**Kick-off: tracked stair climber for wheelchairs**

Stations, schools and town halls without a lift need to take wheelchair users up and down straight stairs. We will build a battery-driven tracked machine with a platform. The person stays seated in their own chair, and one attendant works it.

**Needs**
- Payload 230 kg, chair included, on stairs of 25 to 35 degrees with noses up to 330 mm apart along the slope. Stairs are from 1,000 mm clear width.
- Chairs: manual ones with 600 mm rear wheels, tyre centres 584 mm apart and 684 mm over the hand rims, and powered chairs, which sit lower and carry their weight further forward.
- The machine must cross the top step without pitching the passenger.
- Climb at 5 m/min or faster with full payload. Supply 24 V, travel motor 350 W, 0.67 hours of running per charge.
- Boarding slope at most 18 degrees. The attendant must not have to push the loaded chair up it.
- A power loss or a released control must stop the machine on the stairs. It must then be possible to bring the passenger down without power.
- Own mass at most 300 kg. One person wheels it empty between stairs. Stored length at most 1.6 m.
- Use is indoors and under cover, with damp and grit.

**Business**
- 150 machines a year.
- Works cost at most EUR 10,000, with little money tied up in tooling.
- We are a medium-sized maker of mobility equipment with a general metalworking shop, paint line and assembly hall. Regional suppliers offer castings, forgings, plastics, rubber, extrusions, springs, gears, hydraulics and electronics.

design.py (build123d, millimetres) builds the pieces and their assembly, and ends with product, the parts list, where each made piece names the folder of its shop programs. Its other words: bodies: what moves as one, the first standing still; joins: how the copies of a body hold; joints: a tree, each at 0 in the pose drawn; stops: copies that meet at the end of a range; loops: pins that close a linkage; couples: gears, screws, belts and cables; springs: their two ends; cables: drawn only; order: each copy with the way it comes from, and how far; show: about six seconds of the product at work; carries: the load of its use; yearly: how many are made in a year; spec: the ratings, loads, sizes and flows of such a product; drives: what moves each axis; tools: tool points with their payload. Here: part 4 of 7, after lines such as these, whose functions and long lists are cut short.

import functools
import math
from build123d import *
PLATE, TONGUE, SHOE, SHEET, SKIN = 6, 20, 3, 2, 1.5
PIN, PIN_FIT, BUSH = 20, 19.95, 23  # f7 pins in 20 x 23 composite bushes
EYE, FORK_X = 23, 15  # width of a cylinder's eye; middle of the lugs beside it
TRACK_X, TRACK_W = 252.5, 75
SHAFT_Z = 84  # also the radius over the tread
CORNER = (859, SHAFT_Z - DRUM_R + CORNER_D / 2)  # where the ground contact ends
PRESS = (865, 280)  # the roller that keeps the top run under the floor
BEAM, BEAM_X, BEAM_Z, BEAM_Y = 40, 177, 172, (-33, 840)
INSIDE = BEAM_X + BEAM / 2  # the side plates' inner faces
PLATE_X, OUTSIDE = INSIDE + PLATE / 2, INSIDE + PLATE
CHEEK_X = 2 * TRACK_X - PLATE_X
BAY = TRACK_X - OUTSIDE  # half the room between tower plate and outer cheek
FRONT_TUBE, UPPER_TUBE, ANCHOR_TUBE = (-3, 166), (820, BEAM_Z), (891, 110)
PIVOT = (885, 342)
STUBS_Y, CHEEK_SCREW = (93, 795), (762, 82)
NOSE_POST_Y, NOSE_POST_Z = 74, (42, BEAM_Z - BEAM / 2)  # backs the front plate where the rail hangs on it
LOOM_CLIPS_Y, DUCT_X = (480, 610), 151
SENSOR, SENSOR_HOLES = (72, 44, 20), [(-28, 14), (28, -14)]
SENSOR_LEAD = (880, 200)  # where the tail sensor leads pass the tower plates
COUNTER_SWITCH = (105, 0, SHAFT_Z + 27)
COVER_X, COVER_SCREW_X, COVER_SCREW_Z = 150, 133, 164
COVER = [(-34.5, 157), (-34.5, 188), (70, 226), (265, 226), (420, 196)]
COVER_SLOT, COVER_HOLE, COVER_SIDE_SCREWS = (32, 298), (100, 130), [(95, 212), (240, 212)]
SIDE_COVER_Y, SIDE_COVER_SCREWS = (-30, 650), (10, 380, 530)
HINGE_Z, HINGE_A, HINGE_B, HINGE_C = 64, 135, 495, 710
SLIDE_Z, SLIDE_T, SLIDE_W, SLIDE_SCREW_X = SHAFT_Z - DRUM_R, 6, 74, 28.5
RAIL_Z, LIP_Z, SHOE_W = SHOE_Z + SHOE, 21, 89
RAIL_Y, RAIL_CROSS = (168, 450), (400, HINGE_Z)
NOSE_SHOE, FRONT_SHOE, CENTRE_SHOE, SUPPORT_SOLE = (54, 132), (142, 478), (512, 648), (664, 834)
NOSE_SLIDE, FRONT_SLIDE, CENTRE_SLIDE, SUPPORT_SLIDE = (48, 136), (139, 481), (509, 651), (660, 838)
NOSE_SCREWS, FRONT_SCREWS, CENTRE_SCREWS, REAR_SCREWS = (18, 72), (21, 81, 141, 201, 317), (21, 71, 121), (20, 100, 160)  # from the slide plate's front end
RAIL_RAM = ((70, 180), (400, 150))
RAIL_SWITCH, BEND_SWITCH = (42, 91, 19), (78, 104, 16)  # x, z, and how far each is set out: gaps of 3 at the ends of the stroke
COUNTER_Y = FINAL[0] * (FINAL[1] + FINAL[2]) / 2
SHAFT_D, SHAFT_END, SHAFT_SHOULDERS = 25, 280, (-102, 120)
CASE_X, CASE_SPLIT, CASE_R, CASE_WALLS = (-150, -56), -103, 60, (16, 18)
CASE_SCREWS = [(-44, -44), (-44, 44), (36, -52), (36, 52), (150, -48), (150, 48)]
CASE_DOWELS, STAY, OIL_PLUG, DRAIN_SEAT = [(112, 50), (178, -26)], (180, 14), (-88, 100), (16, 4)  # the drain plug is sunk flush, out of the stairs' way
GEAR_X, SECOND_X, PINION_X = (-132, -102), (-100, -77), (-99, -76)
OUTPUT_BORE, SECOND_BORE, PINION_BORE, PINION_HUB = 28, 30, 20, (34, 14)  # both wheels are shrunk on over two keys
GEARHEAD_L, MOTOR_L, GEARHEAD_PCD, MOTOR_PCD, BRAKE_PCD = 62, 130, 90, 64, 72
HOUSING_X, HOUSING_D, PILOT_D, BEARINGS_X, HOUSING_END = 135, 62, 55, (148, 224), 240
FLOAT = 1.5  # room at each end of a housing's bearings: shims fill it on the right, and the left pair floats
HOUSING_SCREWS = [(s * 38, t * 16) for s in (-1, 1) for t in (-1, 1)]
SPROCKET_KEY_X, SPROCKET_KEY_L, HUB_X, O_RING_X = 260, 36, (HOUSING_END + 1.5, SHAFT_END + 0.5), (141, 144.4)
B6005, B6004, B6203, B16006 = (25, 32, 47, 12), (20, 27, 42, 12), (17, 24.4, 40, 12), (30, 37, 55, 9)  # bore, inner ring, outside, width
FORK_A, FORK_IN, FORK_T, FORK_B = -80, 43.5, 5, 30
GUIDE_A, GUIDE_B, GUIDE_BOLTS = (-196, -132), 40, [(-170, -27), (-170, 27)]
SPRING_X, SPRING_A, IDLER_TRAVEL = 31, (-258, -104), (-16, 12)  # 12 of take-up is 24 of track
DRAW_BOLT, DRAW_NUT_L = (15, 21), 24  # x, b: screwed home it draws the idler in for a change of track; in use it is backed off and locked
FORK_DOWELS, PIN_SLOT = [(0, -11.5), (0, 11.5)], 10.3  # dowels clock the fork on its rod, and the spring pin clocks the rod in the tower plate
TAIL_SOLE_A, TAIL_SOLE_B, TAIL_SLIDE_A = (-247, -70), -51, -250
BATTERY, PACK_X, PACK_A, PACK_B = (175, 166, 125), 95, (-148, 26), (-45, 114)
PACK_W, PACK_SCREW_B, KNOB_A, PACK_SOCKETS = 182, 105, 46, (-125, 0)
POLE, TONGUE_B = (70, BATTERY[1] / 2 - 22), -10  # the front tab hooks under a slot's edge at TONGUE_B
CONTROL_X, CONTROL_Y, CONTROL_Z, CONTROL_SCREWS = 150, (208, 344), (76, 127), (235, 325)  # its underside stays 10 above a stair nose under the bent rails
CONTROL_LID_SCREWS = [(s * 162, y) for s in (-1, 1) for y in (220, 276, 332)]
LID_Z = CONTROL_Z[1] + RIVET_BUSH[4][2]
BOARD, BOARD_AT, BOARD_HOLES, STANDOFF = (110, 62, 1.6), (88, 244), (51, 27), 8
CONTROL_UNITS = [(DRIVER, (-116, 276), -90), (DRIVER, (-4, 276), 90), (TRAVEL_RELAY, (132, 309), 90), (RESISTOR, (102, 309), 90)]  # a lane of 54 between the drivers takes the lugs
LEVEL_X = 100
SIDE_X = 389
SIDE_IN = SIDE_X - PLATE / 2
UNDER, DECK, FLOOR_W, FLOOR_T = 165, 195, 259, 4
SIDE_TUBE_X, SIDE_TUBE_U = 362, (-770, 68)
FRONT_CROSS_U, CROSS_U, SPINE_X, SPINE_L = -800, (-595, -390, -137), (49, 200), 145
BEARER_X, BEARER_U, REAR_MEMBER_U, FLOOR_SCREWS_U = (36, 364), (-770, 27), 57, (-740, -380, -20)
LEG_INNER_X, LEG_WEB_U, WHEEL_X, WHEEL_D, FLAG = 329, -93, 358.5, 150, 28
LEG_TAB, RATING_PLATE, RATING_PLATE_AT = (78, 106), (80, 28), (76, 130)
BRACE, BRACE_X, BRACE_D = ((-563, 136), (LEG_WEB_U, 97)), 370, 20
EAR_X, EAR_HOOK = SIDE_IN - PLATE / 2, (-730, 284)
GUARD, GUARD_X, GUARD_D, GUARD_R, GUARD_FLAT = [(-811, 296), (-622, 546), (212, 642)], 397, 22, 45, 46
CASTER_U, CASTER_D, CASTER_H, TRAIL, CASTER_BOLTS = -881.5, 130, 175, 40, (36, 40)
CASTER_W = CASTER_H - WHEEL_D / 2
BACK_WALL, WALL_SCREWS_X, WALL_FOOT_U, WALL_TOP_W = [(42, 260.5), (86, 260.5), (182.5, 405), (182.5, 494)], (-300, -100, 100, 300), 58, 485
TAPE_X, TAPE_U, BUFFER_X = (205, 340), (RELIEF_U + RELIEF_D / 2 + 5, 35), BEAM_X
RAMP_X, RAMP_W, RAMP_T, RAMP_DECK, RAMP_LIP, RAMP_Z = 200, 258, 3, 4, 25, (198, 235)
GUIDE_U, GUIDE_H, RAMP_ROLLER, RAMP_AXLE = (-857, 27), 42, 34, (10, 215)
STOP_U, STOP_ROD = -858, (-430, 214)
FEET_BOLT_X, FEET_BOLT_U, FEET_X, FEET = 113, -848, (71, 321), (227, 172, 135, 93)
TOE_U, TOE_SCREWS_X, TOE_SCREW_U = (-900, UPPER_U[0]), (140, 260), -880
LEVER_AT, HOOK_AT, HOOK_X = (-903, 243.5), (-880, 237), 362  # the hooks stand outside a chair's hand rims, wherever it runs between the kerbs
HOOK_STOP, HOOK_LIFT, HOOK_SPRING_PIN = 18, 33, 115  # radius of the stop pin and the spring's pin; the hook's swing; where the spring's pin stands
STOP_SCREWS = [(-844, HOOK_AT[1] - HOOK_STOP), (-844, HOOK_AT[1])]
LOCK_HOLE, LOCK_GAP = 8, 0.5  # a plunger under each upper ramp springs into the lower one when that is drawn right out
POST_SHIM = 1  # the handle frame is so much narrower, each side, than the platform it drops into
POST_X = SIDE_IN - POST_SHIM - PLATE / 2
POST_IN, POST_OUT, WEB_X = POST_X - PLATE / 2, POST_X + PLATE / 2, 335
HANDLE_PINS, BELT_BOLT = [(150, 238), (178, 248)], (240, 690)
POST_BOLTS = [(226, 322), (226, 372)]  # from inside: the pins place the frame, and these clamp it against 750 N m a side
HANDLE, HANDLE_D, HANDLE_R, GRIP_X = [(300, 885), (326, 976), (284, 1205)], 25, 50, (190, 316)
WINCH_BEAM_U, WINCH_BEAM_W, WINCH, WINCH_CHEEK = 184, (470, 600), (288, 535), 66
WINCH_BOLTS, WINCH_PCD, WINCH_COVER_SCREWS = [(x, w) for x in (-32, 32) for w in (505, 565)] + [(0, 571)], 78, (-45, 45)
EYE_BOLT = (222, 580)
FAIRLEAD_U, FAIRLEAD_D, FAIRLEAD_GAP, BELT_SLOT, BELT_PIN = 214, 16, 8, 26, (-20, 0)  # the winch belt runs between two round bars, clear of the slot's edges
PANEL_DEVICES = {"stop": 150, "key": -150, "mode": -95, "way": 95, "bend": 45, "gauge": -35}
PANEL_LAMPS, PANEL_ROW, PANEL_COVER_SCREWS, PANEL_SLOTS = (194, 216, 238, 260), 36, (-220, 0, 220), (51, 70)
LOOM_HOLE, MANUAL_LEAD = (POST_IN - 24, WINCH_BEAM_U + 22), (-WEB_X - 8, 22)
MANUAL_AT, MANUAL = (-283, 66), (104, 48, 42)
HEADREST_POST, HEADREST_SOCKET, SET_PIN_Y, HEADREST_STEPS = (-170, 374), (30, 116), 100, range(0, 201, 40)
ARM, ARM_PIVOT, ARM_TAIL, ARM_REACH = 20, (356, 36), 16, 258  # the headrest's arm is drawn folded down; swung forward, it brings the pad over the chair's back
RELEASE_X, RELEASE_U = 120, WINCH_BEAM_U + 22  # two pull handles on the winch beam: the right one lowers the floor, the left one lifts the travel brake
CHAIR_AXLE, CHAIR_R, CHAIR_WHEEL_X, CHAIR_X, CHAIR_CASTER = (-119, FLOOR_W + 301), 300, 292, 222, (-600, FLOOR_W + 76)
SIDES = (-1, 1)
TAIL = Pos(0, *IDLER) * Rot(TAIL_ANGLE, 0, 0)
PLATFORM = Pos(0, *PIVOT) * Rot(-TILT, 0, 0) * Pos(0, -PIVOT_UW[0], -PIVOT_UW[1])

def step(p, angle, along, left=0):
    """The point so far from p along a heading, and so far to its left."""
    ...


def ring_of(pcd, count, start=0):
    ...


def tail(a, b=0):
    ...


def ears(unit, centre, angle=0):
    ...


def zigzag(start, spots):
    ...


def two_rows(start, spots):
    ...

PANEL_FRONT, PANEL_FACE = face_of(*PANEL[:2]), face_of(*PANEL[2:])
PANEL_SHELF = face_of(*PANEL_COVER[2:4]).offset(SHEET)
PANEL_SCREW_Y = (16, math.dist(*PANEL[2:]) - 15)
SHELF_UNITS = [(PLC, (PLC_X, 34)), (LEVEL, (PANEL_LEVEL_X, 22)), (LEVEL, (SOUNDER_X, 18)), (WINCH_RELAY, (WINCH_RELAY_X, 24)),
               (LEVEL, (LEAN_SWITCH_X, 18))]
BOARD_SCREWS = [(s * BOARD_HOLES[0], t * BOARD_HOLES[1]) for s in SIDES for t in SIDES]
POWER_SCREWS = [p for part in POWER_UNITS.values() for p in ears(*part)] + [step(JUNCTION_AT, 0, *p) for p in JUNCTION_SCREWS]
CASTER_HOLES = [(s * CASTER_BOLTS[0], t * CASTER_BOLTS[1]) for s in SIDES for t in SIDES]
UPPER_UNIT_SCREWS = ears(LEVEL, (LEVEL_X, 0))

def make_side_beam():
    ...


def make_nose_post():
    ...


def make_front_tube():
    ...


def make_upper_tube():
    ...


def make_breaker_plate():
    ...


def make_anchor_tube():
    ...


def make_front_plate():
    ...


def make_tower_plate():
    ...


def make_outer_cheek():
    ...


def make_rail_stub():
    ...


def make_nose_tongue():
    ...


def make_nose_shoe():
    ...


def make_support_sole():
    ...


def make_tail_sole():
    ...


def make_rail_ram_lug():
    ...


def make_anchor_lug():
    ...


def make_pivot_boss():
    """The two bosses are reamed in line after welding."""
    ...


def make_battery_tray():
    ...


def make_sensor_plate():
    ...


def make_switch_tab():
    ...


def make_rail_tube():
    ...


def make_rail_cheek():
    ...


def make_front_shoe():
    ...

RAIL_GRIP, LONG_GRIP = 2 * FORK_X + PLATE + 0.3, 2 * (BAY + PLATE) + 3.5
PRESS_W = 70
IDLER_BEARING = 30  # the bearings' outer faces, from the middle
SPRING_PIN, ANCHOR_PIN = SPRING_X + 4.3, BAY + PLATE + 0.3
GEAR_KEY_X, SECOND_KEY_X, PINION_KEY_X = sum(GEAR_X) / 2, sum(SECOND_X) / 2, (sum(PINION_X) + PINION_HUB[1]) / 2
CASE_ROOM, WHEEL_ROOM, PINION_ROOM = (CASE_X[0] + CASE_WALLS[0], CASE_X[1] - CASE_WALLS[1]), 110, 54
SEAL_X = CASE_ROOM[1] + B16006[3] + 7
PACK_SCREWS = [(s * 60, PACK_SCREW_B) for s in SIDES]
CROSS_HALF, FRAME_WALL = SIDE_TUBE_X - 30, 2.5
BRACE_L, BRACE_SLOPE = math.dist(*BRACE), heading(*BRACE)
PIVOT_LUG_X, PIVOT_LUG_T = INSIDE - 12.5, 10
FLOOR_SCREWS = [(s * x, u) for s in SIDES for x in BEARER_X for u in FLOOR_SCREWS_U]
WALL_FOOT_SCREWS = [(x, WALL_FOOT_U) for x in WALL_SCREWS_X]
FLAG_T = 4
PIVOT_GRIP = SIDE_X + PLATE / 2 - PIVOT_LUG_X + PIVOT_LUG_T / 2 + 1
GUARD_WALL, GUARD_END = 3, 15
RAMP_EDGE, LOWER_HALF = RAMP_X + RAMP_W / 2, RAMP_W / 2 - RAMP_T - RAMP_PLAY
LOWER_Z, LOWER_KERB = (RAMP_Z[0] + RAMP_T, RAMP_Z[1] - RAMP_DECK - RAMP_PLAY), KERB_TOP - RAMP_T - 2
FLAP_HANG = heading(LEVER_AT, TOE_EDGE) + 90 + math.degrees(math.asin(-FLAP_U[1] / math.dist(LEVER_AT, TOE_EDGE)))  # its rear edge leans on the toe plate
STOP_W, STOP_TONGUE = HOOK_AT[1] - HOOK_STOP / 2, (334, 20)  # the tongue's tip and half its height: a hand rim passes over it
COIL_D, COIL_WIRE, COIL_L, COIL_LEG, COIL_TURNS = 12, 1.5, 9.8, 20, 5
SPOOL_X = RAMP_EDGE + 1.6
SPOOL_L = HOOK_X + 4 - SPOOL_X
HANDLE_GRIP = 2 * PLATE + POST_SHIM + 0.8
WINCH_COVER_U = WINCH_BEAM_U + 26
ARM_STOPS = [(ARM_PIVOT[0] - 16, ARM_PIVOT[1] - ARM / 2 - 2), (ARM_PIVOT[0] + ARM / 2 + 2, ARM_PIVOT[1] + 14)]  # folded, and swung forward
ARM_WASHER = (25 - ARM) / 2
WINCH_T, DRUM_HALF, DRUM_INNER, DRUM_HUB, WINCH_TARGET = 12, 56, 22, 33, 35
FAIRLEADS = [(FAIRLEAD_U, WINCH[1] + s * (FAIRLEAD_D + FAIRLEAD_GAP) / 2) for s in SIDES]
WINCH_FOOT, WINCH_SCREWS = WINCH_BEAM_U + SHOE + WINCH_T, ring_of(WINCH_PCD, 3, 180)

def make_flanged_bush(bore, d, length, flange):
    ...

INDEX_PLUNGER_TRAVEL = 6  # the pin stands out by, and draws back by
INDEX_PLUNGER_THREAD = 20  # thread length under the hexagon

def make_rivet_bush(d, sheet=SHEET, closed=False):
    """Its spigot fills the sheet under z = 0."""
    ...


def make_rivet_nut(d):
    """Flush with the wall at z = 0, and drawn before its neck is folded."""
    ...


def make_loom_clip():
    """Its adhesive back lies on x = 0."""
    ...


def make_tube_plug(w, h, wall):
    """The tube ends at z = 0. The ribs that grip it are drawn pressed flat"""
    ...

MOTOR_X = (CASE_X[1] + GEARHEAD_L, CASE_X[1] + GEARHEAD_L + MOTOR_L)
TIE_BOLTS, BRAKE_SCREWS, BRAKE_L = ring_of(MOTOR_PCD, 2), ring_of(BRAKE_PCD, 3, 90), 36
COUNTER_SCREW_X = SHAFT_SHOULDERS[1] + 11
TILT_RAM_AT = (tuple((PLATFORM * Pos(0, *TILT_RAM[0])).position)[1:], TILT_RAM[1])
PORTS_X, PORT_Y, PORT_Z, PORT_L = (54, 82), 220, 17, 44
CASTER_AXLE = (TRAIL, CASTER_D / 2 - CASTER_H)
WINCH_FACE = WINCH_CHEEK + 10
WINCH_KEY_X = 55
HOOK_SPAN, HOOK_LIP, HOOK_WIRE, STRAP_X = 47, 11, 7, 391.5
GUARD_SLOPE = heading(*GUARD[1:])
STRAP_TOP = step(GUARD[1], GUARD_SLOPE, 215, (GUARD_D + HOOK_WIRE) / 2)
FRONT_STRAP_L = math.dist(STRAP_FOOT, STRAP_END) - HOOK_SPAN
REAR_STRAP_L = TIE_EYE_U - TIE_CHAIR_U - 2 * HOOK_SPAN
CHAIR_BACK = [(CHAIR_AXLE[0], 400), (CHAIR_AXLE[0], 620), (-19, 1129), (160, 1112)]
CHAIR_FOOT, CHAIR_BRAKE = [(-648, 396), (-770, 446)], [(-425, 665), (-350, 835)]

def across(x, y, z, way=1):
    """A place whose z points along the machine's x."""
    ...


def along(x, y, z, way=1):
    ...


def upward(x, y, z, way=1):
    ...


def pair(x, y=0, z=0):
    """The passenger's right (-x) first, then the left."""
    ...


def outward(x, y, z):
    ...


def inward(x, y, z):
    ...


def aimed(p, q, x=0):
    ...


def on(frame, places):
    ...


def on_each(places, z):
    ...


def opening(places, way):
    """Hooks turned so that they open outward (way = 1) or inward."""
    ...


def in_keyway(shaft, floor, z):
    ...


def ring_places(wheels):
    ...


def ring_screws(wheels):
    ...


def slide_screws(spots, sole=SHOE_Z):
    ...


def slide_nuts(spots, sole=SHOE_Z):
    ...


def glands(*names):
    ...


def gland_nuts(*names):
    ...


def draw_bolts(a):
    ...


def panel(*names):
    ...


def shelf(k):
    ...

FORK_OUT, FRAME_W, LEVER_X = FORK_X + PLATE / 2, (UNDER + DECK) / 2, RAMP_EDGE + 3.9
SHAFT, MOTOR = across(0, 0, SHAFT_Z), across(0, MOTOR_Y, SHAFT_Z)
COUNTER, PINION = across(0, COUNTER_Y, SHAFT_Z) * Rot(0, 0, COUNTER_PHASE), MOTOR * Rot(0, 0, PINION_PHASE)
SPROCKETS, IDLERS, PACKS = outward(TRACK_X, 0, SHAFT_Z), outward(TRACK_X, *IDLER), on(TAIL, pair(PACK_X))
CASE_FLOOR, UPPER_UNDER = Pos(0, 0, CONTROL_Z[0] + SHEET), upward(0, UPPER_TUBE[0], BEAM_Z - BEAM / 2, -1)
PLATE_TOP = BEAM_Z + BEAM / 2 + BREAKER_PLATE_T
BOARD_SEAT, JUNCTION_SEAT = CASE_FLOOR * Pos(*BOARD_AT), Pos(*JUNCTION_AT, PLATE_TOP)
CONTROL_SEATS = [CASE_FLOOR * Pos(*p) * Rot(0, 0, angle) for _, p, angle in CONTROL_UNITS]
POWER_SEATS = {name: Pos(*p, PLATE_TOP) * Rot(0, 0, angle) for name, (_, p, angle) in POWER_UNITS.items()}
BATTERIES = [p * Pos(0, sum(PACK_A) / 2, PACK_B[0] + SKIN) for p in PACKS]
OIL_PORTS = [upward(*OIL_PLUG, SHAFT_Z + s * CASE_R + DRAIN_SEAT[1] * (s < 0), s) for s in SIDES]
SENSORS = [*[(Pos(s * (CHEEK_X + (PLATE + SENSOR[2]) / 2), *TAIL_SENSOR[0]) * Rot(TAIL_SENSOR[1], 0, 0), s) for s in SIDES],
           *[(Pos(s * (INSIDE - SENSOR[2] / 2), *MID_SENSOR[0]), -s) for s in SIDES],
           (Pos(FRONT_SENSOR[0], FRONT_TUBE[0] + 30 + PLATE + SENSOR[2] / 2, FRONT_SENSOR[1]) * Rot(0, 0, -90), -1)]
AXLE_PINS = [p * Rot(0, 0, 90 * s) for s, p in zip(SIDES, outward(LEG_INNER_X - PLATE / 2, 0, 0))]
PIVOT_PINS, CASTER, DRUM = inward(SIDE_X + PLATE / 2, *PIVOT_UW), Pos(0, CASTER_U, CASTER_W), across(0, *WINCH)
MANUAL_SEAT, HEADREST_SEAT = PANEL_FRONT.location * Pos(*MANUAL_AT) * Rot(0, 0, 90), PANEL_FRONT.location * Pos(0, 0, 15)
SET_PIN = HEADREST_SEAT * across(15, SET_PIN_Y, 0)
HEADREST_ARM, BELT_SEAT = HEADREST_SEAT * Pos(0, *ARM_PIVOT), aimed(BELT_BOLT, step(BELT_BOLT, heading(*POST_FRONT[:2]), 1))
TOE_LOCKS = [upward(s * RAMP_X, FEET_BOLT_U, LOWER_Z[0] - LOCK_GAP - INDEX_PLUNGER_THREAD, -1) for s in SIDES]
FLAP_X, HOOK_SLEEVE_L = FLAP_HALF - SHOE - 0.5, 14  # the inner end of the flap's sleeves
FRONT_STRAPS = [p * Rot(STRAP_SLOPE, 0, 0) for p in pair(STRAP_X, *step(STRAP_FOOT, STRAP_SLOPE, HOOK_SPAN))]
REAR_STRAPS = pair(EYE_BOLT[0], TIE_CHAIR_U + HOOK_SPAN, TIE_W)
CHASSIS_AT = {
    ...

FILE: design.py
    "Nose shoe": [Pos(s * TRACK_X, sum(NOSE_SHOE) / 2, 0) * Rot(0, 0, 90 - 90 * s) for s in SIDES],
    "Support sole": pair(TRACK_X),
    "Tail sole": on(TAIL, pair(TRACK_X)),
    "Rail ram lug": pair(FORK_X),
    "Anchor lug": pair(FORK_X),
    "Pivot boss": outward(INSIDE, *PIVOT),
    "Battery tray": [TAIL],
    "Sensor plate": [Pos(0, FRONT_TUBE[0] + 30 + PLATE / 2, 0)],
    "Switch tab": [Pos(COUNTER_SWITCH[0], 0, 0)],
    "Breaker plate": [Pos(0, 0, BEAM_Z + BEAM / 2)],
    "Pivot bush": inward(INSIDE - 5, *PIVOT),
    "Beam cap": [along(s * BEAM_X, y, BEAM_Z, t) for t, y in zip(SIDES, BEAM_Y) for s in SIDES] + [upward(s * BEAM_X, NOSE_POST_Y, NOSE_POST_Z[0], -1) for s in SIDES],
    "Side cover nut": [p for y in SIDE_COVER_SCREWS for p in pair(BEAM_X, y, BEAM_Z + BEAM / 2)],
    "Control case nut": [upward(s * BEAM_X, y, BEAM_Z - BEAM / 2, -1) for s in SIDES for y in CONTROL_SCREWS],
    "Front cover nut": [along(s * COVER_SCREW_X, FRONT_TUBE[0] - 30, COVER_SCREW_Z, -1) for s in SIDES],
    "Upper unit nut": [UPPER_UNDER * Pos(*p) for p in UPPER_UNIT_SCREWS],
    "Knob bush": [p * upward(0, KNOB_A, PACK_B[0] - SHOE, -1) for p in PACKS],
    "Loom clip": [Pos(s * (INSIDE - BEAM), y, BEAM_Z) * Rot(0, 0, 90 - 90 * s) for y in LOOM_CLIPS_Y for s in SIDES],
    # rails
    "Rail tube": pair(TRACK_X, 0, RAIL_Z + 25),
    "Rail cheek": [Pos(s * TRACK_X + t * FORK_X, y, HINGE_Z) * Rot(0, 0, turned) for s in SIDES for t in SIDES for y, turned in ((HINGE_A, 0), (HINGE_B, 180))],
    "Front shoe": pair(TRACK_X),
    "Rail cross tube": [Pos(0, *RAIL_CROSS)],
    "Rail lever": pair(FORK_X),
    "Rail flag": [Pos(0, RAIL_CROSS[0] - 30, 0)],
    "Centre rail": pair(TRACK_X),
    "Centre shoe": pair(TRACK_X),
    "Front slide": pair(TRACK_X, FRONT_SLIDE[0], SLIDE_Z),
    "Centre slide": pair(TRACK_X, CENTRE_SLIDE[0], SLIDE_Z),
    "Support slide": pair(TRACK_X, SUPPORT_SLIDE[0], SLIDE_Z),
    "Nose slide": pair(TRACK_X, NOSE_SLIDE[0], SLIDE_Z),

    "Tail slide": on(TAIL, pair(TRACK_X, TAIL_SLIDE_A, TAIL_SOLE_B - SLIDE_T)),
    "Front slide screw": slide_screws(zigzag(FRONT_SLIDE[0], FRONT_SCREWS)),
    "Front slide nut": slide_nuts(zigzag(FRONT_SLIDE[0], FRONT_SCREWS)),
    "Centre slide screw": slide_screws(zigzag(CENTRE_SLIDE[0], CENTRE_SCREWS)),
    "Centre slide nut": slide_nuts(zigzag(CENTRE_SLIDE[0], CENTRE_SCREWS)),
    "Support slide screw": slide_screws(zigzag(SUPPORT_SLIDE[0], REAR_SCREWS)),
    "Support slide nut": slide_nuts(zigzag(SUPPORT_SLIDE[0], REAR_SCREWS)),
    "Nose slide screw": slide_screws(two_rows(NOSE_SLIDE[0], NOSE_SCREWS)),
    "Nose slide nut": slide_nuts(two_rows(NOSE_SLIDE[0], NOSE_SCREWS)),
    "Tail slide screw": on(TAIL, slide_screws(zigzag(TAIL_SLIDE_A, REAR_SCREWS), TAIL_SOLE_B)),
    "Tail slide nut": on(TAIL, slide_nuts(zigzag(TAIL_SLIDE_A, REAR_SCREWS), TAIL_SOLE_B)),
    "Nose bush": outward(TRACK_X + TONGUE / 2, HINGE_A, HINGE_Z),
    "Middle bush": outward(TRACK_X + TONGUE / 2, HINGE_B, HINGE_Z),
    "Slide bush": outward(TRACK_X - TONGUE / 2, HINGE_C, HINGE_Z),
    "Rail pin": [p for y in (HINGE_A, HINGE_B) for p in inward(TRACK_X + FORK_OUT, y, HINGE_Z)],
    "Rail pin ring": on_each([p for y in (HINGE_A, HINGE_B) for p in inward(TRACK_X + FORK_OUT, y, HINGE_Z)], RAIL_GRIP),
    "Slide pin": outward(INSIDE, HINGE_C, HINGE_Z),
    "Corner pin": outward(INSIDE, *CORNER),
    "Slide roller": [across(s * TRACK_X + t * (TONGUE / 2 + 0.2), HINGE_C, HINGE_Z, t) for s in SIDES for t in SIDES],
    "Slide pin washer": outward(CHEEK_X + PLATE / 2 + 0.2, HINGE_C, HINGE_Z),
    "Slide pin ring": outward(INSIDE + LONG_GRIP, HINGE_C, HINGE_Z),
    "Slide pin plug": outward(INSIDE + LONG_GRIP + 4, HINGE_C, HINGE_Z),
    "Cheek buffer": outward(CHEEK_X + PLATE / 2, *CHEEK_SCREW),
    "Cheek screw": outward(CHEEK_X + PLATE / 2 + 4, *CHEEK_SCREW),
    "Corner pin washer": outward(CHEEK_X + PLATE / 2 + 0.2, *CORNER),
    "Corner pin ring": outward(INSIDE + LONG_GRIP, *CORNER),
    "Corner roller": outward(OUTSIDE + 0.5, *CORNER),
    "Corner bush": [across(s * TRACK_X + t * (BAY - 16.5), *CORNER, t) for s in SIDES for t in SIDES],
    "Rail cylinder": [aimed(*RAIL_RAM)],
    "Rail piston rod": [aimed(*RAIL_RAM) * Pos(0, math.dist(*RAIL_RAM), 0)],
    "Tilt cylinder": [aimed(*TILT_RAM_AT)],
    "Tilt piston rod": [aimed(*TILT_RAM_AT) * Pos(0, math.dist(*TILT_RAM_AT), 0)],
    "Lowering valve": [aimed(*TILT_RAM_AT) * along(PORTS_X[0], PORT_Y, PORT_Z, -1)],
    "Pressure sensor": [aimed(*TILT_RAM_AT) * along(PORTS_X[1], PORT_Y, PORT_Z, -1)],
    "Cylinder pin": [across(-FORK_OUT, *p) for p in (*RAIL_RAM, *TILT_RAM_AT)],
    "Cylinder pin ring": [across(RAIL_GRIP - FORK_OUT, *p) for p in (*RAIL_RAM, *TILT_RAM_AT)],
    # drive
    "Drive shaft": [SHAFT],
    "Shaft housing": outward(0, 0, SHAFT_Z),
    "Shaft bearing inner": [p for x in BEARINGS_X for p in outward(x, 0, SHAFT_Z)],
    "Shaft bearing outer": [p for x in BEARINGS_X for p in outward(x, 0, SHAFT_Z)],
    "Housing spacer": outward(BEARINGS_X[0] + B6005[3], 0, SHAFT_Z),
    "Shaft sleeve": outward(BEARINGS_X[0] + B6005[3], 0, SHAFT_Z),
    "Housing ring": inward(BEARINGS_X[0] - FLOAT, 0, SHAFT_Z),
    "Housing shim": [across(-x, 0, SHAFT_Z, -1) for x in (BEARINGS_X[0] - FLOAT, BEARINGS_X[1] + B6005[3])],
    "Housing screw": [p for y, z in HOUSING_SCREWS for p in outward(OUTSIDE, y, SHAFT_Z + z)],
    "Shaft collar": outward(BEARINGS_X[1] + B6005[3], 0, SHAFT_Z),
    "Gear sleeve": [SHAFT * Pos(0, 0, -BEARINGS_X[0])],
    "Counter wheel": [SHAFT],
    "Counter set screw": [SHAFT * along(0, SHAFT_D / 2 + 8, COUNTER_SCREW_X)],
    "Reducer case": [Pos(0, 0, SHAFT_Z)],
    "Reducer cover": [Pos(0, 0, SHAFT_Z)],
    "Reducer screw": [across(CASE_X[0], y, SHAFT_Z + z, -1) for y, z in CASE_SCREWS],
    "Reducer dowel": [across(CASE_SPLIT - 6, y, SHAFT_Z + z) for y, z in CASE_DOWELS],
    "Oil plug": on_each(OIL_PORTS, 1),
    "Sealing ring": OIL_PORTS,
    "Housing O-ring": [across(-sum(O_RING_X) / 2, 0, SHAFT_Z)],
    "Shaft seal": [across(SEAL_X, 0, SHAFT_Z, -1)],
    "Reducer bearing inner": [SHAFT * Pos(0, 0, CASE_ROOM[1])],
    "Reducer bearing outer": [SHAFT * Pos(0, 0, CASE_ROOM[1])],
    "Reducer stay": [across(-INSIDE, STAY[0], SHAFT_Z + STAY[1])],
    "Stay bolt": [across(-OUTSIDE, STAY[0], SHAFT_Z + STAY[1], -1)],
    "Output gear": [SHAFT * Pos(0, 0, GEAR_X[0])],
    "Gear key": [in_keyway(SHAFT * Rot(0, 0, turned), OUTPUT_BORE / 2 - 4, GEAR_KEY_X) for turned in (0, 180)],
    "Counter shaft": [COUNTER],
    "Second gear": [COUNTER * Pos(0, 0, SECOND_X[0])],
    "Second key": [in_keyway(COUNTER * Rot(0, 0, turned), SECOND_BORE / 2 - 4, SECOND_KEY_X) for turned in (0, 180)],
    "Gear washer": [COUNTER * Pos(0, 0, SECOND_X[1])],
    "Counter bearing inner": [across(x, COUNTER_Y, SHAFT_Z, s) for s, x in zip(SIDES, CASE_ROOM)],
    "Counter bearing outer": [across(x, COUNTER_Y, SHAFT_Z, s) for s, x in zip(SIDES, CASE_ROOM)],
    "Input pinion": [PINION * Pos(0, 0, PINION_X[0])],
    "Pinion key": [in_keyway(PINION, PINION_BORE / 2 - 3.5, PINION_KEY_X)],
    "Pinion ring": [PINION * Pos(0, 0, PINION_X[0] - 1.2)],
    "Gearhead case": [MOTOR],
    "Gearhead output": [PINION],
    "Gearhead input": [MOTOR],
    "Gearhead screw": [MOTOR * Pos(*p, CASE_X[1] + 8) for p in ring_of(GEARHEAD_PCD, 4, 45)],
    "Motor stator": [MOTOR],
    "Motor rotor": [MOTOR],
    "Motor tie bolt": [MOTOR * Pos(*p, MOTOR_X[1] - 10) for p in TIE_BOLTS],
    "Brake body": [MOTOR],
    "Brake disc": [MOTOR],
    "Brake lever": [MOTOR],
    "Brake screw": [MOTOR * Pos(*p, MOTOR_X[1] + BRAKE_L) for p in BRAKE_SCREWS],
    # tracks
    "Track": pair(TRACK_X),
    "Track cords": pair(TRACK_X),
    "Track facing": pair(TRACK_X),
    "Sprocket": SPROCKETS,
    "Sprocket key": [in_keyway(SHAFT, SHAFT_D / 2 - 4, s * SPROCKET_KEY_X) for s in SIDES],
    "Sprocket ring": ring_places(SPROCKETS),
    "Sprocket ring screw": ring_screws(SPROCKETS),
    "Sprocket washer": outward(HUB_X[1], 0, SHAFT_Z),
    "Sprocket bolt": outward(HUB_X[1] + 5, 0, SHAFT_Z),
    "Idler": IDLERS,
    "Idler ring": ring_places(IDLERS),
    "Idler ring screw": ring_screws(IDLERS),
    "Idler bearing inner": on_each(IDLERS, -IDLER_BEARING) + on_each(IDLERS, IDLER_BEARING - B6004[3]),
    "Idler bearing outer": on_each(IDLERS, -IDLER_BEARING) + on_each(IDLERS, IDLER_BEARING - B6004[3]),
    "Idler spacer": on_each(IDLERS, B6004[3] - IDLER_BEARING),
    "Idler sleeve": on_each(IDLERS, B6004[3] - IDLER_BEARING),
    "Idler snap ring": on_each(IDLERS, IDLER_BEARING),
    "Idler collar": on_each(IDLERS, -FORK_IN) + on_each(IDLERS, IDLER_BEARING),
    "Idler axle": on_each(IDLERS, -FORK_IN - FORK_T),
    "Idler washer": on_each(IDLERS, FORK_IN + FORK_T),
    "Idler bolt": on_each(IDLERS, FORK_IN + FORK_T + 5),
    "Idler fork": on(TAIL, pair(TRACK_X)),
    "Guide rod": [TAIL * along(s * TRACK_X, FORK_A, 0, -1) for s in SIDES],
    "Fork bolt": [TAIL * along(s * TRACK_X, FORK_A + FORK_T, 0) for s in SIDES],
    "Fork dowel": [TAIL * along(s * TRACK_X + x, FORK_A + FORK_T, b, -1) for s in SIDES for x, b in FORK_DOWELS],
    "Guide rod ring": [TAIL * along(s * TRACK_X, GUIDE_A[0] - IDLER_TRAVEL[1], 0, -1) for s in SIDES],
    "Guide block": on(TAIL, pair(TRACK_X)),
    "Guide bush": [TAIL * along(s * TRACK_X, a - t * 25, 0, t) for s in SIDES for t, a in zip(SIDES, GUIDE_A)],
    "Guide bolt": [p for bolt in GUIDE_BOLTS for p in inward(INSIDE, *tail(*bolt))] + outward(CHEEK_X + PLATE / 2, *tail(*GUIDE_BOLTS[0])),
    "Draw nut": draw_bolts(FORK_A),
    "Draw bolt": draw_bolts(GUIDE_A[0] - IDLER_TRAVEL[1] - 1),
    "Draw lock nut": draw_bolts(FORK_A - DRAW_NUT_L),
    "Gas spring tube": [TAIL * Pos(s * TRACK_X + t * SPRING_X, SPRING_A[0], 0) for s in SIDES for t in SIDES],
    "Gas spring rod": [TAIL * Pos(s * TRACK_X + t * SPRING_X, SPRING_A[1], 0) for s in SIDES for t in SIDES],
    "Spring pin": outward(TRACK_X, *tail(SPRING_A[1])),
    "Anchor pin": outward(TRACK_X, *tail(SPRING_A[0])),
    "Spring pin ring": [across(s * TRACK_X + t * SPRING_PIN, *tail(SPRING_A[1]), t) for s in SIDES for t in SIDES],
    "Anchor pin ring": [across(s * TRACK_X + t * ANCHOR_PIN, *tail(SPRING_A[0]), t) for s in SIDES for t in SIDES],
    "Roller axle": outward(OUTSIDE, *PRESS),
    "Roller axle bolt": inward(INSIDE, *PRESS),
    "Press roller": outward(TRACK_X - PRESS_W / 2, *PRESS),
    "Press roller washer": outward(TRACK_X + PRESS_W / 2 + 0.3, *PRESS),
    "Press roller ring": outward(TRACK_X + PRESS_W / 2 + 3.3, *PRESS),
    # covers and chassis electrics
    "Front cover": [Pos()],
    "Right side cover": [Pos()],
    "Left side cover": [Pos()],
    "Cover bush": [p for spot in COVER_SIDE_SCREWS for p in inward(COVER_X - SKIN - SHEET, *spot)],
    "Cover screw": [p for spot in COVER_SIDE_SCREWS for p in outward(COVER_X, *spot)],
    "Front cover screw": [along(s * COVER_SCREW_X, COVER[0][0], COVER_SCREW_Z, -1) for s in SIDES],
    "Side cover screw": [p for y in SIDE_COVER_SCREWS for p in pair(BEAM_X, y, BEAM_Z + BEAM / 2 + SHEET)],
    "Control case": [Pos()],
    "Front case end": [Pos(0, CONTROL_Y[0] + SHEET / 2, 0)],
    "Rear case end": [Pos(0, CONTROL_Y[1] - SHEET / 2, 0)],
    "Control lid": [Pos()],
    "Control gasket": [Pos()],
    "Control case screw": [upward(s * BEAM_X, y, CONTROL_Z[1] - SHEET, -1) for s in SIDES for y in CONTROL_SCREWS],
    "Control case spacer": [Pos(s * BEAM_X, y, CONTROL_Z[1]) for s in SIDES for y in CONTROL_SCREWS],
    "Control lid screw": [Pos(*p, LID_Z + SHEET) for p in CONTROL_LID_SCREWS],
    "Control lid bush": [Pos(*p, CONTROL_Z[1]) for p in CONTROL_LID_SCREWS],
    "Supply gland": glands("Supply"),
    "Motor gland": glands("Motor"),
    "Loom gland": glands("Loom"),
    "Gland nut": gland_nuts("Supply", "Motor"),
    "Loom gland nut": gland_nuts("Loom"),
    "Tower grommet": outward(INSIDE, *SENSOR_LEAD),
    "Speed controller": CONTROL_SEATS[:2],
    "Travel relay": CONTROL_SEATS[2:3],
    "Creep resistor": CONTROL_SEATS[3:],
    "Control unit bush": [upward(*p, CONTROL_Z[0], -1) for part in CONTROL_UNITS for p in ears(*part)],
    "Control unit screw": [CASE_FLOOR * Pos(*p, 4) for part in CONTROL_UNITS for p in ears(*part)],
    "Driver board": [BOARD_SEAT * Pos(0, 0, STANDOFF)],
    "Board spacer": [BOARD_SEAT * Pos(*p, -SHEET) for p in BOARD_SCREWS],
    "Board screw": [BOARD_SEAT * Pos(*p, STANDOFF + BOARD[2]) for p in BOARD_SCREWS],
    "Rail switch": [along(RAIL_SWITCH[0], CONTROL_Y[1] - SHEET, RAIL_SWITCH[1], -1)],
    "Bend switch": [along(BEND_SWITCH[0], CONTROL_Y[1] - SHEET, BEND_SWITCH[1], -1)],
    "Rail switch nut": [along(x, CONTROL_Y[1], z) for x, z, _ in (RAIL_SWITCH, BEND_SWITCH)],
    "Counter switch": [across(COUNTER_SWITCH[0] - SHOE / 2, *COUNTER_SWITCH[1:], -1) * Rot(0, 0, 30)],
    "Counter switch nut": [across(COUNTER_SWITCH[0] + SHOE / 2, *COUNTER_SWITCH[1:]) * Rot(0, 0, 30)],
    "Stair sensor": [p for p, _ in SENSORS],
    "Stair sensor screw": [p * across(s * SENSOR[2] / 2, *hole, s) for p, s in SENSORS for hole in SENSOR_HOLES],
    "Chassis level sensor": [UPPER_UNDER * Pos(LEVEL_X, 0)],
    "Terminal box": [JUNCTION_SEAT],
    "Upper unit screw": [UPPER_UNDER * Pos(*p, 4) for p in UPPER_UNIT_SCREWS],
    "Main breaker": [POWER_SEATS["Main breaker"]],
    "Rail breaker": [POWER_SEATS["Rail breaker"]],
    "Winch breaker": [POWER_SEATS["Winch breaker"]],
    "Control breaker": [POWER_SEATS["Control breaker"]],
    "Main contactor": [POWER_SEATS["Main contactor"]],
    "Rail contactor": [POWER_SEATS["Rail contactor"]],
    "Power post": [POWER_SEATS["Power post"]],
    "Power unit screw": [Pos(*p, PLATE_TOP + 4) for p in POWER_SCREWS],
    # battery packs
    "Battery tub": PACKS,
    "Battery handle": PACKS,
    "Battery tab": [p * end for end in (Pos(), Pos(0, sum(PACK_A), PACK_B[0] + TONGUE_B) * Rot(180, 0, 0)) for p in PACKS],
    "Battery lid": PACKS,
    "Battery bridge": PACKS,
    "Battery pad": PACKS,
    "Battery": BATTERIES,
    "Pack fuse": [p * Pos(*POLE, BATTERY[2] + 5) for p in BATTERIES],
    "Pole terminal": [p * Pos(-POLE[0], POLE[1], BATTERY[2] + 5) for p in BATTERIES],
    "Pole guard": [p * Pos(s * (POLE[0] - 3), sum(PACK_A) / 2 + POLE[1], PACK_B[1]) for p in PACKS for s in SIDES],
    "Battery lid screw": [p * along(x, a + t * SKIN, b, t) for p in PACKS for t, a in zip(SIDES, PACK_A) for x, b in PACK_SCREWS],
    "Battery socket": [p * Pos(0, a, PACK_B[1] + SKIN) for p in PACKS for a in PACK_SOCKETS],
    "Socket ring": [p * upward(0, a, PACK_B[1], -1) for p in PACKS for a in PACK_SOCKETS],
    "Battery plug": [p * Pos(0, PACK_SOCKETS[0], PACK_B[1] + SKIN) for p in PACKS],
    "Battery knob": [p * Pos(0, KNOB_A, PACK_B[0] + SHEET) for p in PACKS],
}
PLATFORM_AT = {
    # platform frame
    "Side plate": pair(SIDE_X),
    "Side tube": pair(SIDE_TUBE_X, 0, FRAME_W),
    "Front cross tube": [Pos(0, FRONT_CROSS_U, FRAME_W)],
    "Cross tube": [Pos(0, u, FRAME_W) for u in CROSS_U],
    "Spine": [p for u in CROSS_U[:2] for x in SPINE_X for p in pair(x, u - 30 - SPINE_L / 2, FRAME_W)],
    "Floor bearer": [p for x in BEARER_X for p in pair(x, 0, DECK + 30)],
    "Rear member": [Pos(0, REAR_MEMBER_U, DECK + 30)],
    "Ramp guide": [Pos(s * (x - t * 15), 0, DECK + GUIDE_H / 2) * Rot(0, 90 + 90 * s * t, 0) for t, x in zip(SIDES, BEARER_X) for s in SIDES],
    "Leg plate": pair(SIDE_X),
    "Leg inner plate": pair(LEG_INNER_X),
    "Leg web": [Pos(s * (SIDE_IN + CROSS_HALF) / 2, LEG_WEB_U + PLATE / 2, 0) * Rot(0, 0, 90 - 90 * s) for s in SIDES],
    "Brace plate": pair((SIDE_IN + CROSS_HALF) / 2),
    "Brace gusset": pair(SIDE_X),
    "Brace": [p * Rot(BRACE_SLOPE, 0, 0) for p in pair(BRACE_X, *BRACE[0])],
    "Ear": pair(EAR_X),
    "Caster seat": [Pos(0, CASTER_U, CASTER_W)],
    "Caster gusset": pair(SPINE_X[0]),
    "Pivot lug": pair(PIVOT_LUG_X),
    "Tilt ram lug": pair(FORK_X),
    "Bearer cap": [along(s * x, BEARER_U[0], DECK + 30, -1) for x in BEARER_X for s in SIDES],
    "Rating plate": [Pos(SIDE_X + PLATE / 2, *RATING_PLATE_AT)],
    "Floor": [Pos()],
    "Back wall": [Pos()],
    "Grip tape": pair(sum(TAPE_X) / 2, 0, FLOOR_W),
    "Floor screw": [Pos(*p, FLOOR_W) for p in FLOOR_SCREWS],
    "Floor nut": [Pos(*p, FLOOR_W - FLOOR_T) for p in FLOOR_SCREWS],
    "Back wall screw": [Pos(*p, BACK_WALL[0][1]) for p in WALL_FOOT_SCREWS],
    "Back wall nut": [Pos(*p, FLOOR_W - FLOOR_T) for p in WALL_FOOT_SCREWS],
    "Wall top screw": [along(x, BACK_WALL[-1][0], WALL_TOP_W, -1) for x in WALL_SCREWS_X],
    "Wall top bush": [along(x, WINCH_BEAM_U + SHOE, WALL_TOP_W) for x in WALL_SCREWS_X],
    "Rubber stop": [upward(s * BUFFER_X, u, UNDER, -1) for u in CROSS_U[::2] for s in SIDES],
    "Rubber stop nut": [upward(s * BUFFER_X, u, UNDER, -1) for u in CROSS_U[::2] for s in SIDES],
    "Rear wheel hub": outward(WHEEL_X + 0.5, 0, 0),
    "Rear wheel tyre": outward(WHEEL_X + 0.5, 0, 0),
    "Axle pin": AXLE_PINS,
    "Axle flag": AXLE_PINS,
    "Axle flag screw": [p * upward(0, FLAG, -FLAG_T, -1) for p in AXLE_PINS],
    "Pivot pin": PIVOT_PINS,
    "Pivot flag": PIVOT_PINS,
    "Pivot flag screw": [p * upward(0, FLAG, -FLAG_T, -1) for p in PIVOT_PINS],
    "Pivot pin ring": on_each(PIVOT_PINS, PIVOT_GRIP),
    "Caster plate": [CASTER],
    "Caster fork": [CASTER],
    "Caster hub": [CASTER * across(0, *CASTER_AXLE)],
    "Caster tyre": [CASTER * across(0, *CASTER_AXLE)],
    "Caster bolt": [CASTER * upward(*p, -4, -1) for p in CASTER_HOLES],
    "Caster nut": [CASTER * Pos(*p, PLATE) for p in CASTER_HOLES],
    "Guard": pair(GUARD_X),
    "Guard spacer": outward(SIDE_IN, *GUARD[0]),
    "Rear guard spacer": outward(POST_OUT, *GUARD[2]),
    "Guard washer": [p for spot in GUARD[::2] for p in outward(GUARD_X + GUARD_WALL, *spot)],
    "Guard bolt": [p for spot in GUARD[::2] for p in outward(GUARD_X + GUARD_WALL + 1.6, *spot)],
    "Guard nut": inward(SIDE_IN - PLATE, *GUARD[0]) + inward(POST_IN, *GUARD[2]),
    # ramps
    "Upper ramp": pair(RAMP_X),
    "Lower ramp": pair(RAMP_X),
    "Ramp feet": [Pos()],
    "Toe plate": [Pos()],
    "Toe flap": [Pos(0, *LEVER_AT) * Rot(FLAP_HANG, 0, 0)],
    "Flap sleeve": outward(FLAP_X, *LEVER_AT),
    "Flap washer": inward(FLAP_X, *LEVER_AT),
    "Ramp axle": outward(RAMP_X, *RAMP_AXLE),
    "Ramp roller": [across(s * RAMP_X + t * (RAMP_W / 2 + 0.5), *RAMP_AXLE, t) for s in SIDES for t in SIDES],
    "Stop rod": outward(RAMP_X, *STOP_ROD),
    "Feet bolt": [upward(s * RAMP_X + t * FEET_BOLT_X, FEET_BOLT_U, RAMP_Z[0] - SHOE, -1) for s in SIDES for t in SIDES],
    "Feet nut": [Pos(s * RAMP_X + t * FEET_BOLT_X, FEET_BOLT_U, RAMP_Z[0] + RAMP_T) for s in SIDES for t in SIDES],
    "Toe screw": [Pos(s * x, TOE_SCREW_U, LOWER_Z[1] + SHOE) for s in SIDES for x in TOE_SCREWS_X],
    "Toe nut": [upward(s * x, TOE_SCREW_U, LOWER_Z[1] - RAMP_DECK, -1) for s in SIDES for x in TOE_SCREWS_X],
    "Toe lock nut": [upward(s * RAMP_X, FEET_BOLT_U, RAMP_Z[0] - SHOE, -1) for s in SIDES],
    "Toe lock body": TOE_LOCKS,
    "Toe lock pin": on_each(TOE_LOCKS, INDEX_PLUNGER_TRAVEL - LOCK_GAP),
    "Wear tape": pair(RAMP_X, FRONT_CROSS_U, DECK),
    "Ramp stop": [Pos(0, 0, STOP_W) * Rot(0, 90 - 90 * s, 0) for s in SIDES],
    "Hook plate": pair(HOOK_X - 2 - SHOE / 2, 0, STOP_W),
    "Ramp stop screw": [p for spot in STOP_SCREWS for p in outward(SIDE_X + PLATE / 2, *spot)],
    "Ramp stop nut": [p for spot in STOP_SCREWS for p in inward(SIDE_IN - SHOE, *spot)],
    "Ramp hook": pair(HOOK_X, *HOOK_AT),
    "Hook stud": outward(HOOK_X - 2 - SHOE, *HOOK_AT),
    "Hook sleeve": outward(HOOK_X - 2, *HOOK_AT),
    "Hook stop": outward(HOOK_X - 2 - SHOE, HOOK_AT[0], HOOK_AT[1] - HOOK_STOP),
    "Hook spring pin": outward(HOOK_X - SHOE / 2, *step(HOOK_AT, HOOK_SPRING_PIN, HOOK_STOP)),
    "Hook spring": pair(HOOK_X + 2 + COIL_L / 2, *HOOK_AT),
    "Hook washer": outward(HOOK_X - 2 + HOOK_SLEEVE_L, *HOOK_AT),
    "Hook nut": outward(HOOK_X - 0.4 + HOOK_SLEEVE_L, *HOOK_AT),
    "Pull lever": pair(LEVER_X, *LEVER_AT),
    "Lever grip": pair(LEVER_X, *LEVER_AT),
    "Lever washer": outward(RAMP_EDGE, *LEVER_AT),
    "Hook spool": outward(SPOOL_X, *LEVER_AT),
    "Lever screw": inward(FLAP_X - 1.6, *LEVER_AT),
    "Lever nut": outward(SPOOL_X + SPOOL_L, *LEVER_AT),
    # handle frame, panel, headrest
    "Post plate": pair(POST_X),
    "Post shim": pair(POST_OUT + POST_SHIM / 2),
    "Post front web": pair((POST_IN + WEB_X) / 2),
    "Post rear web": pair((POST_IN + WEB_X) / 2),
    "Belt anchor": pair(POST_OUT + FLAG_T / 2),
    "Winch beam": [Pos()],
    "Panel box": [Pos()],
    "Right handle": [Pos()],
    "Left handle": [Pos()],
    "Handle pin": [p for spot in HANDLE_PINS for p in inward(SIDE_X + PLATE / 2, *spot)],
    "Handle pin ring": [p for spot in HANDLE_PINS for p in inward(SIDE_X + PLATE / 2 - HANDLE_GRIP, *spot)],
    "Post washer": [p for spot in POST_BOLTS for p in inward(POST_IN, *spot)],
    "Post bolt": [p for spot in POST_BOLTS for p in inward(POST_IN - 2.5, *spot)],
    "Panel cover": [Pos()],
    "Panel cover screw": [plane.location * Pos(x, y) for plane, y in zip((PANEL_FRONT, PANEL_FACE), PANEL_SCREW_Y) for x in PANEL_COVER_SCREWS],
    "Panel cover bush": [plane.location * upward(x, y, -2 * SHEET, -1) for plane, y in zip((PANEL_FRONT, PANEL_FACE), PANEL_SCREW_Y) for x in PANEL_COVER_SCREWS],
    "Grip": outward(GRIP_X[0] + 4, *HANDLE[-1]),
    "Run switch": inward(GRIP_X[0] + 4, *HANDLE[-1]),
    "Emergency stop": panel("stop"),
    "Key switch": panel("key"),
    "Selector": panel("mode", "way"),
    "Bend button": panel("bend"),
    "Battery gauge": panel("gauge"),
    "Contact block": on_each(panel(*PANEL_DEVICES), -SHEET),
    "Lamp": [PANEL_FACE.location * Pos(x, PANEL_ROW) for x in PANEL_LAMPS],
    "Lamp nut": [PANEL_FACE.location * upward(x, PANEL_ROW, -SHEET, -1) for x in PANEL_LAMPS],
    "Controller": shelf(0),
    "Floor level sensor": shelf(1),
    "Sounder": shelf(2),
    "Winch contactor": shelf(3),
    "Lean switch": shelf(4),
    "Shelf bush": [PANEL_SHELF.location * upward(*p, -SHEET, -1) for part in SHELF_UNITS for p in ears(*part)],
    "Shelf screw": [PANEL_SHELF.location * Pos(*p, 4) for part in SHELF_UNITS for p in ears(*part)],
    "Manual box": [MANUAL_SEAT],
    "Manual plug": [MANUAL_SEAT * Pos(-24, 0, MANUAL[2])],
    "Manual box bush": [MANUAL_SEAT * upward(*p, -SHEET, -1) for p in ears(MANUAL, (0, 0))],
    "Manual lead grommet": [PANEL_FRONT.location * Pos(*MANUAL_LEAD, -SHEET)],
    "Loom grommet": [p for w in (WINCH_BEAM_W[0], WINCH_BEAM_W[1] - SHOE) for p in pair(*LOOM_HOLE, w)],
    "Release handle": pair(RELEASE_X, RELEASE_U, WINCH_BEAM_W[1]),
    "Release handle nut": [upward(s * RELEASE_X, RELEASE_U, WINCH_BEAM_W[1] - SHOE, -1) for s in SIDES],
    "Release grommet": pair(RELEASE_X, RELEASE_U, WINCH_BEAM_W[0]),
    "Manual box screw": [MANUAL_SEAT * Pos(*p, 4) for p in ears(MANUAL, (0, 0))],
    "Headrest socket": [HEADREST_SEAT],
    "Headrest post": [HEADREST_SEAT],
    "Headrest cheek": on(HEADREST_SEAT, pair(ARM / 2 + ARM_WASHER + SHEET / 2)),
    "Headrest arm": [HEADREST_ARM],
    "Arm cap": [HEADREST_ARM * along(0, ARM_TAIL, 0)],
    "Arm washer": on(HEADREST_ARM, outward(ARM / 2, 0, 0)),
    "Arm nut": [HEADREST_ARM * across(-ARM / 2 - ARM_WASHER - SHEET, 0, 0, -1)],
    "Arm knob": [HEADREST_ARM * across(ARM / 2 + ARM_WASHER + SHEET, 0, 0)],
    "Arm stop": [HEADREST_SEAT * across(-15, *p) for p in ARM_STOPS],
    "Headrest plate": [HEADREST_SEAT],

    "Headrest cap": [HEADREST_SEAT * along(0, HEADREST_POST[1], 0)],
    "Headrest pad": [HEADREST_SEAT],
    "Set pin nut": [SET_PIN],
    "Set pin body": on_each([SET_PIN], INDEX_PLUNGER_THREAD),
    "Set pin": on_each([SET_PIN], INDEX_PLUNGER_THREAD),
    "Headrest stop": [HEADREST_SEAT * across(-15, HEADREST_SOCKET[1] + 2, 0)],
    "Seat belt": [BELT_SEAT],
    "Belt tongue": [BELT_SEAT],
    "Belt buckle": [BELT_SEAT],
    "Seat belt bolt": outward(POST_OUT + FLAG_T, *BELT_BOLT),
    "Seat belt nut": inward(POST_IN - SHOE, *BELT_BOLT),
    # winch and straps
    "Winch base": [Pos()],
    "Winch cheek": pair(WINCH_CHEEK - PLATE / 2),
    "Fairlead bar": [across(0, *p) for p in FAIRLEADS],
    "Winch bolt": [along(x, WINCH_BEAM_U, w, -1) for x, w in WINCH_BOLTS],
    "Winch drum": [DRUM],
    "Winch bearing unit": outward(WINCH_CHEEK, *WINCH),
    "Winch bush": inward(WINCH_CHEEK - 7.5, *WINCH),
    "Winch unit screw": [across(-WINCH_FACE, WINCH[0] + u, WINCH[1] + w, -1) for u, w in WINCH_SCREWS],
    "Winch motor": [DRUM],
    "Winch motor shaft": [DRUM],
    "Winch motor screw": [across(WINCH_FACE + 9, WINCH[0] + u, WINCH[1] + w) for u, w in WINCH_SCREWS],
    "Drum key": [in_keyway(DRUM, 4, WINCH_KEY_X)],
    "Winch belt": [DRUM],
    "Belt pin": [DRUM * Pos(*BELT_PIN, -DRUM_HALF)],
    "Winch hook": [along(0, WINCH_BEAM_U, WINCH[1], -1)],
    "Winch switch": [across(-WINCH_FACE, WINCH[0] + WINCH_TARGET, WINCH[1], -1)],
    "Winch cover": [Pos()],
    "Winch cover screw": [upward(x, WINCH_COVER_U, w + t * SKIN, t) for t, w in zip(SIDES, WINCH_BEAM_W) for x in WINCH_COVER_SCREWS],
    "Winch cover bush": [upward(x, WINCH_COVER_U, w - t * SHOE, -t) for t, w in zip(SIDES, WINCH_BEAM_W) for x in WINCH_COVER_SCREWS],
    "Eye bolt": [along(s * EYE_BOLT[0], WINCH_BEAM_U, EYE_BOLT[1], -1) for s in SIDES],
    "Eye nut": [along(s * EYE_BOLT[0], WINCH_BEAM_U + SHOE, EYE_BOLT[1]) for s in SIDES],
    "Front strap": FRONT_STRAPS,
    "Front strap buckle": [p * Pos(0, 0.62 * FRONT_STRAP_L, 0) for p in FRONT_STRAPS],
    "Front strap hook": opening([p * Pos(0, -HOOK_SPAN, 0) for p in FRONT_STRAPS] + [p * Rot(GUARD_SLOPE - 90, 0, 0) for p in pair(STRAP_X, *STRAP_TOP)], -1),
    "Rear strap": REAR_STRAPS,
    "Rear strap buckle": [p * Pos(0, 0.62 * REAR_STRAP_L, 0) for p in REAR_STRAPS],
    "Rear strap hook": opening([p * Pos(0, y, 0) for y in (REAR_STRAP_L, -HOOK_SPAN) for p in REAR_STRAPS], 1),
    # the wheelchair that it carries
    "Chair frame": [Pos()],
    "Chair wheel": outward(CHAIR_WHEEL_X, *CHAIR_AXLE),
    "Chair tyre": outward(CHAIR_WHEEL_X, *CHAIR_AXLE),
    "Chair caster": outward(CHAIR_X, *CHAIR_CASTER),
    "Chair seat": [Pos()],
    "Chair back": [Pos()],
    "Chair calf strap": [Pos()],
    "Chair footplate": pair(CHAIR_X - 102),
    "Chair arm pad": pair(CHAIR_X),
    "Chair side guard": pair(CHAIR_X + 10.5),
    "Chair brake": pair(CHAIR_X + 28),
    "Chair brake knob": [aimed(*CHAIR_BRAKE, s * (CHAIR_X + 28)) * along(0, math.dist(*CHAIR_BRAKE), 0) for s in SIDES],
    "Chair hand brake": [aimed(*CHAIR_BACK[2:], s * CHAIR_X) for s in SIDES],
    "Chair grip": [aimed(*CHAIR_BACK[2:], s * CHAIR_X) * along(0, 80, 0) for s in SIDES],
}
AT = {**CHASSIS_AT, **{name: on(PLATFORM, places) for name, places in PLATFORM_AT.items()}}
# fasteners that are one piece of the parts list, and the lots in which they are fitted
LOTS = {
    **{f"Slide {kind}": [f"{plate} slide {kind}" for plate in ("Front", "Centre", "Support", "Nose", "Tail")] for kind in ("screw", "nut")},
    "Pin washer": ["Slide pin washer", "Corner pin washer", "Press roller washer"],
    "Sleeve nut": ["Rail switch nut", "Counter switch nut", "Release handle nut"],
    "Case screw": ["Control lid screw", "Control unit screw", "Power unit screw", "Panel cover screw"],
    "Case bush": ["Control lid bush", "Panel cover bush", "Shelf bush", "Manual box bush"],
    "Platform nut": ["Caster nut", "Guard nut", "Seat belt nut", "Eye nut"],
    "Ramp washer": ["Flap washer", "Lever washer", "Hook washer"],
    "Ramp nut": ["Feet nut", "Lever nut", "Hook nut"],
}
AT.update({name: [place for lot in lots for place in AT[lot]] for name, lots in LOTS.items()})


def placed(places, piece):
    return [place * piece for place in places]


if __name__ == "__main__":
    assembly = Compound(children=[
        *placed(AT["Side beam"], make_side_beam()),  # Side beam
        *placed(AT["Nose post"], make_nose_post()),  # Nose post
        *placed(AT["Front tube"], make_front_tube()),  # Front tube
        *placed(AT["Upper tube"], make_upper_tube()),  # Upper tube
        *placed(AT["Anchor tube"], make_anchor_tube()),  # Anchor tube
        *placed(AT["Front plate"], make_front_plate()),  # Front plate
        *placed(AT["Tower plate"], make_tower_plate()),  # Tower plate
        *placed(AT["Outer cheek"], make_outer_cheek()),  # Outer cheek
        *placed(AT["Rail stub"], make_rail_stub()),  # Rail stub
        *placed(AT["Nose tongue"], make_nose_tongue()),  # Nose tongue
        *placed(AT["Nose shoe"], make_nose_shoe()),  # Nose shoe
        *placed(AT["Support sole"], make_support_sole()),  # Support sole
        *placed(AT["Tail sole"], make_tail_sole()),  # Tail sole
        *placed(AT["Rail ram lug"], make_rail_ram_lug()),  # Rail ram lug
        *placed(AT["Anchor lug"], make_anchor_lug()),  # Anchor lug
        *placed(AT["Pivot boss"], make_pivot_boss()),  # Pivot boss
        *placed(AT["Battery tray"], make_battery_tray()),  # Battery tray
        *placed(AT["Sensor plate"], make_sensor_plate()),  # Sensor plate
        *placed(AT["Switch tab"], make_switch_tab()),  # Switch tab
        *placed(AT["Breaker plate"], make_breaker_plate()),  # Breaker plate
        *placed(AT["Pivot bush"], make_flanged_bush(PIN, BUSH, 21.5, 30)),  # Pivot bush
        *placed(AT["Beam cap"], make_tube_plug(BEAM, BEAM, 3)),  # Beam cap
        *placed(AT["Side cover nut"], make_rivet_nut(5)),  # Side cover nut
        *placed(AT["Control case nut"], make_rivet_nut(6)),  # Control case nut
        *placed(AT["Front cover nut"], make_rivet_nut(5)),  # Front cover nut
        *placed(AT["Upper unit nut"], make_rivet_nut(4)),  # Upper unit nut
        *placed(AT["Knob bush"], make_rivet_bush(6, SHOE)),  # Knob bush
        *placed(AT["Loom clip"], make_loom_clip()),  # Loom clip
        *placed(AT["Rail tube"], make_rail_tube()),  # Rail tube
        *placed(AT["Rail cheek"], make_rail_cheek()),  # Rail cheek
        *placed(AT["Front shoe"], make_front_shoe()),  # Front shoe
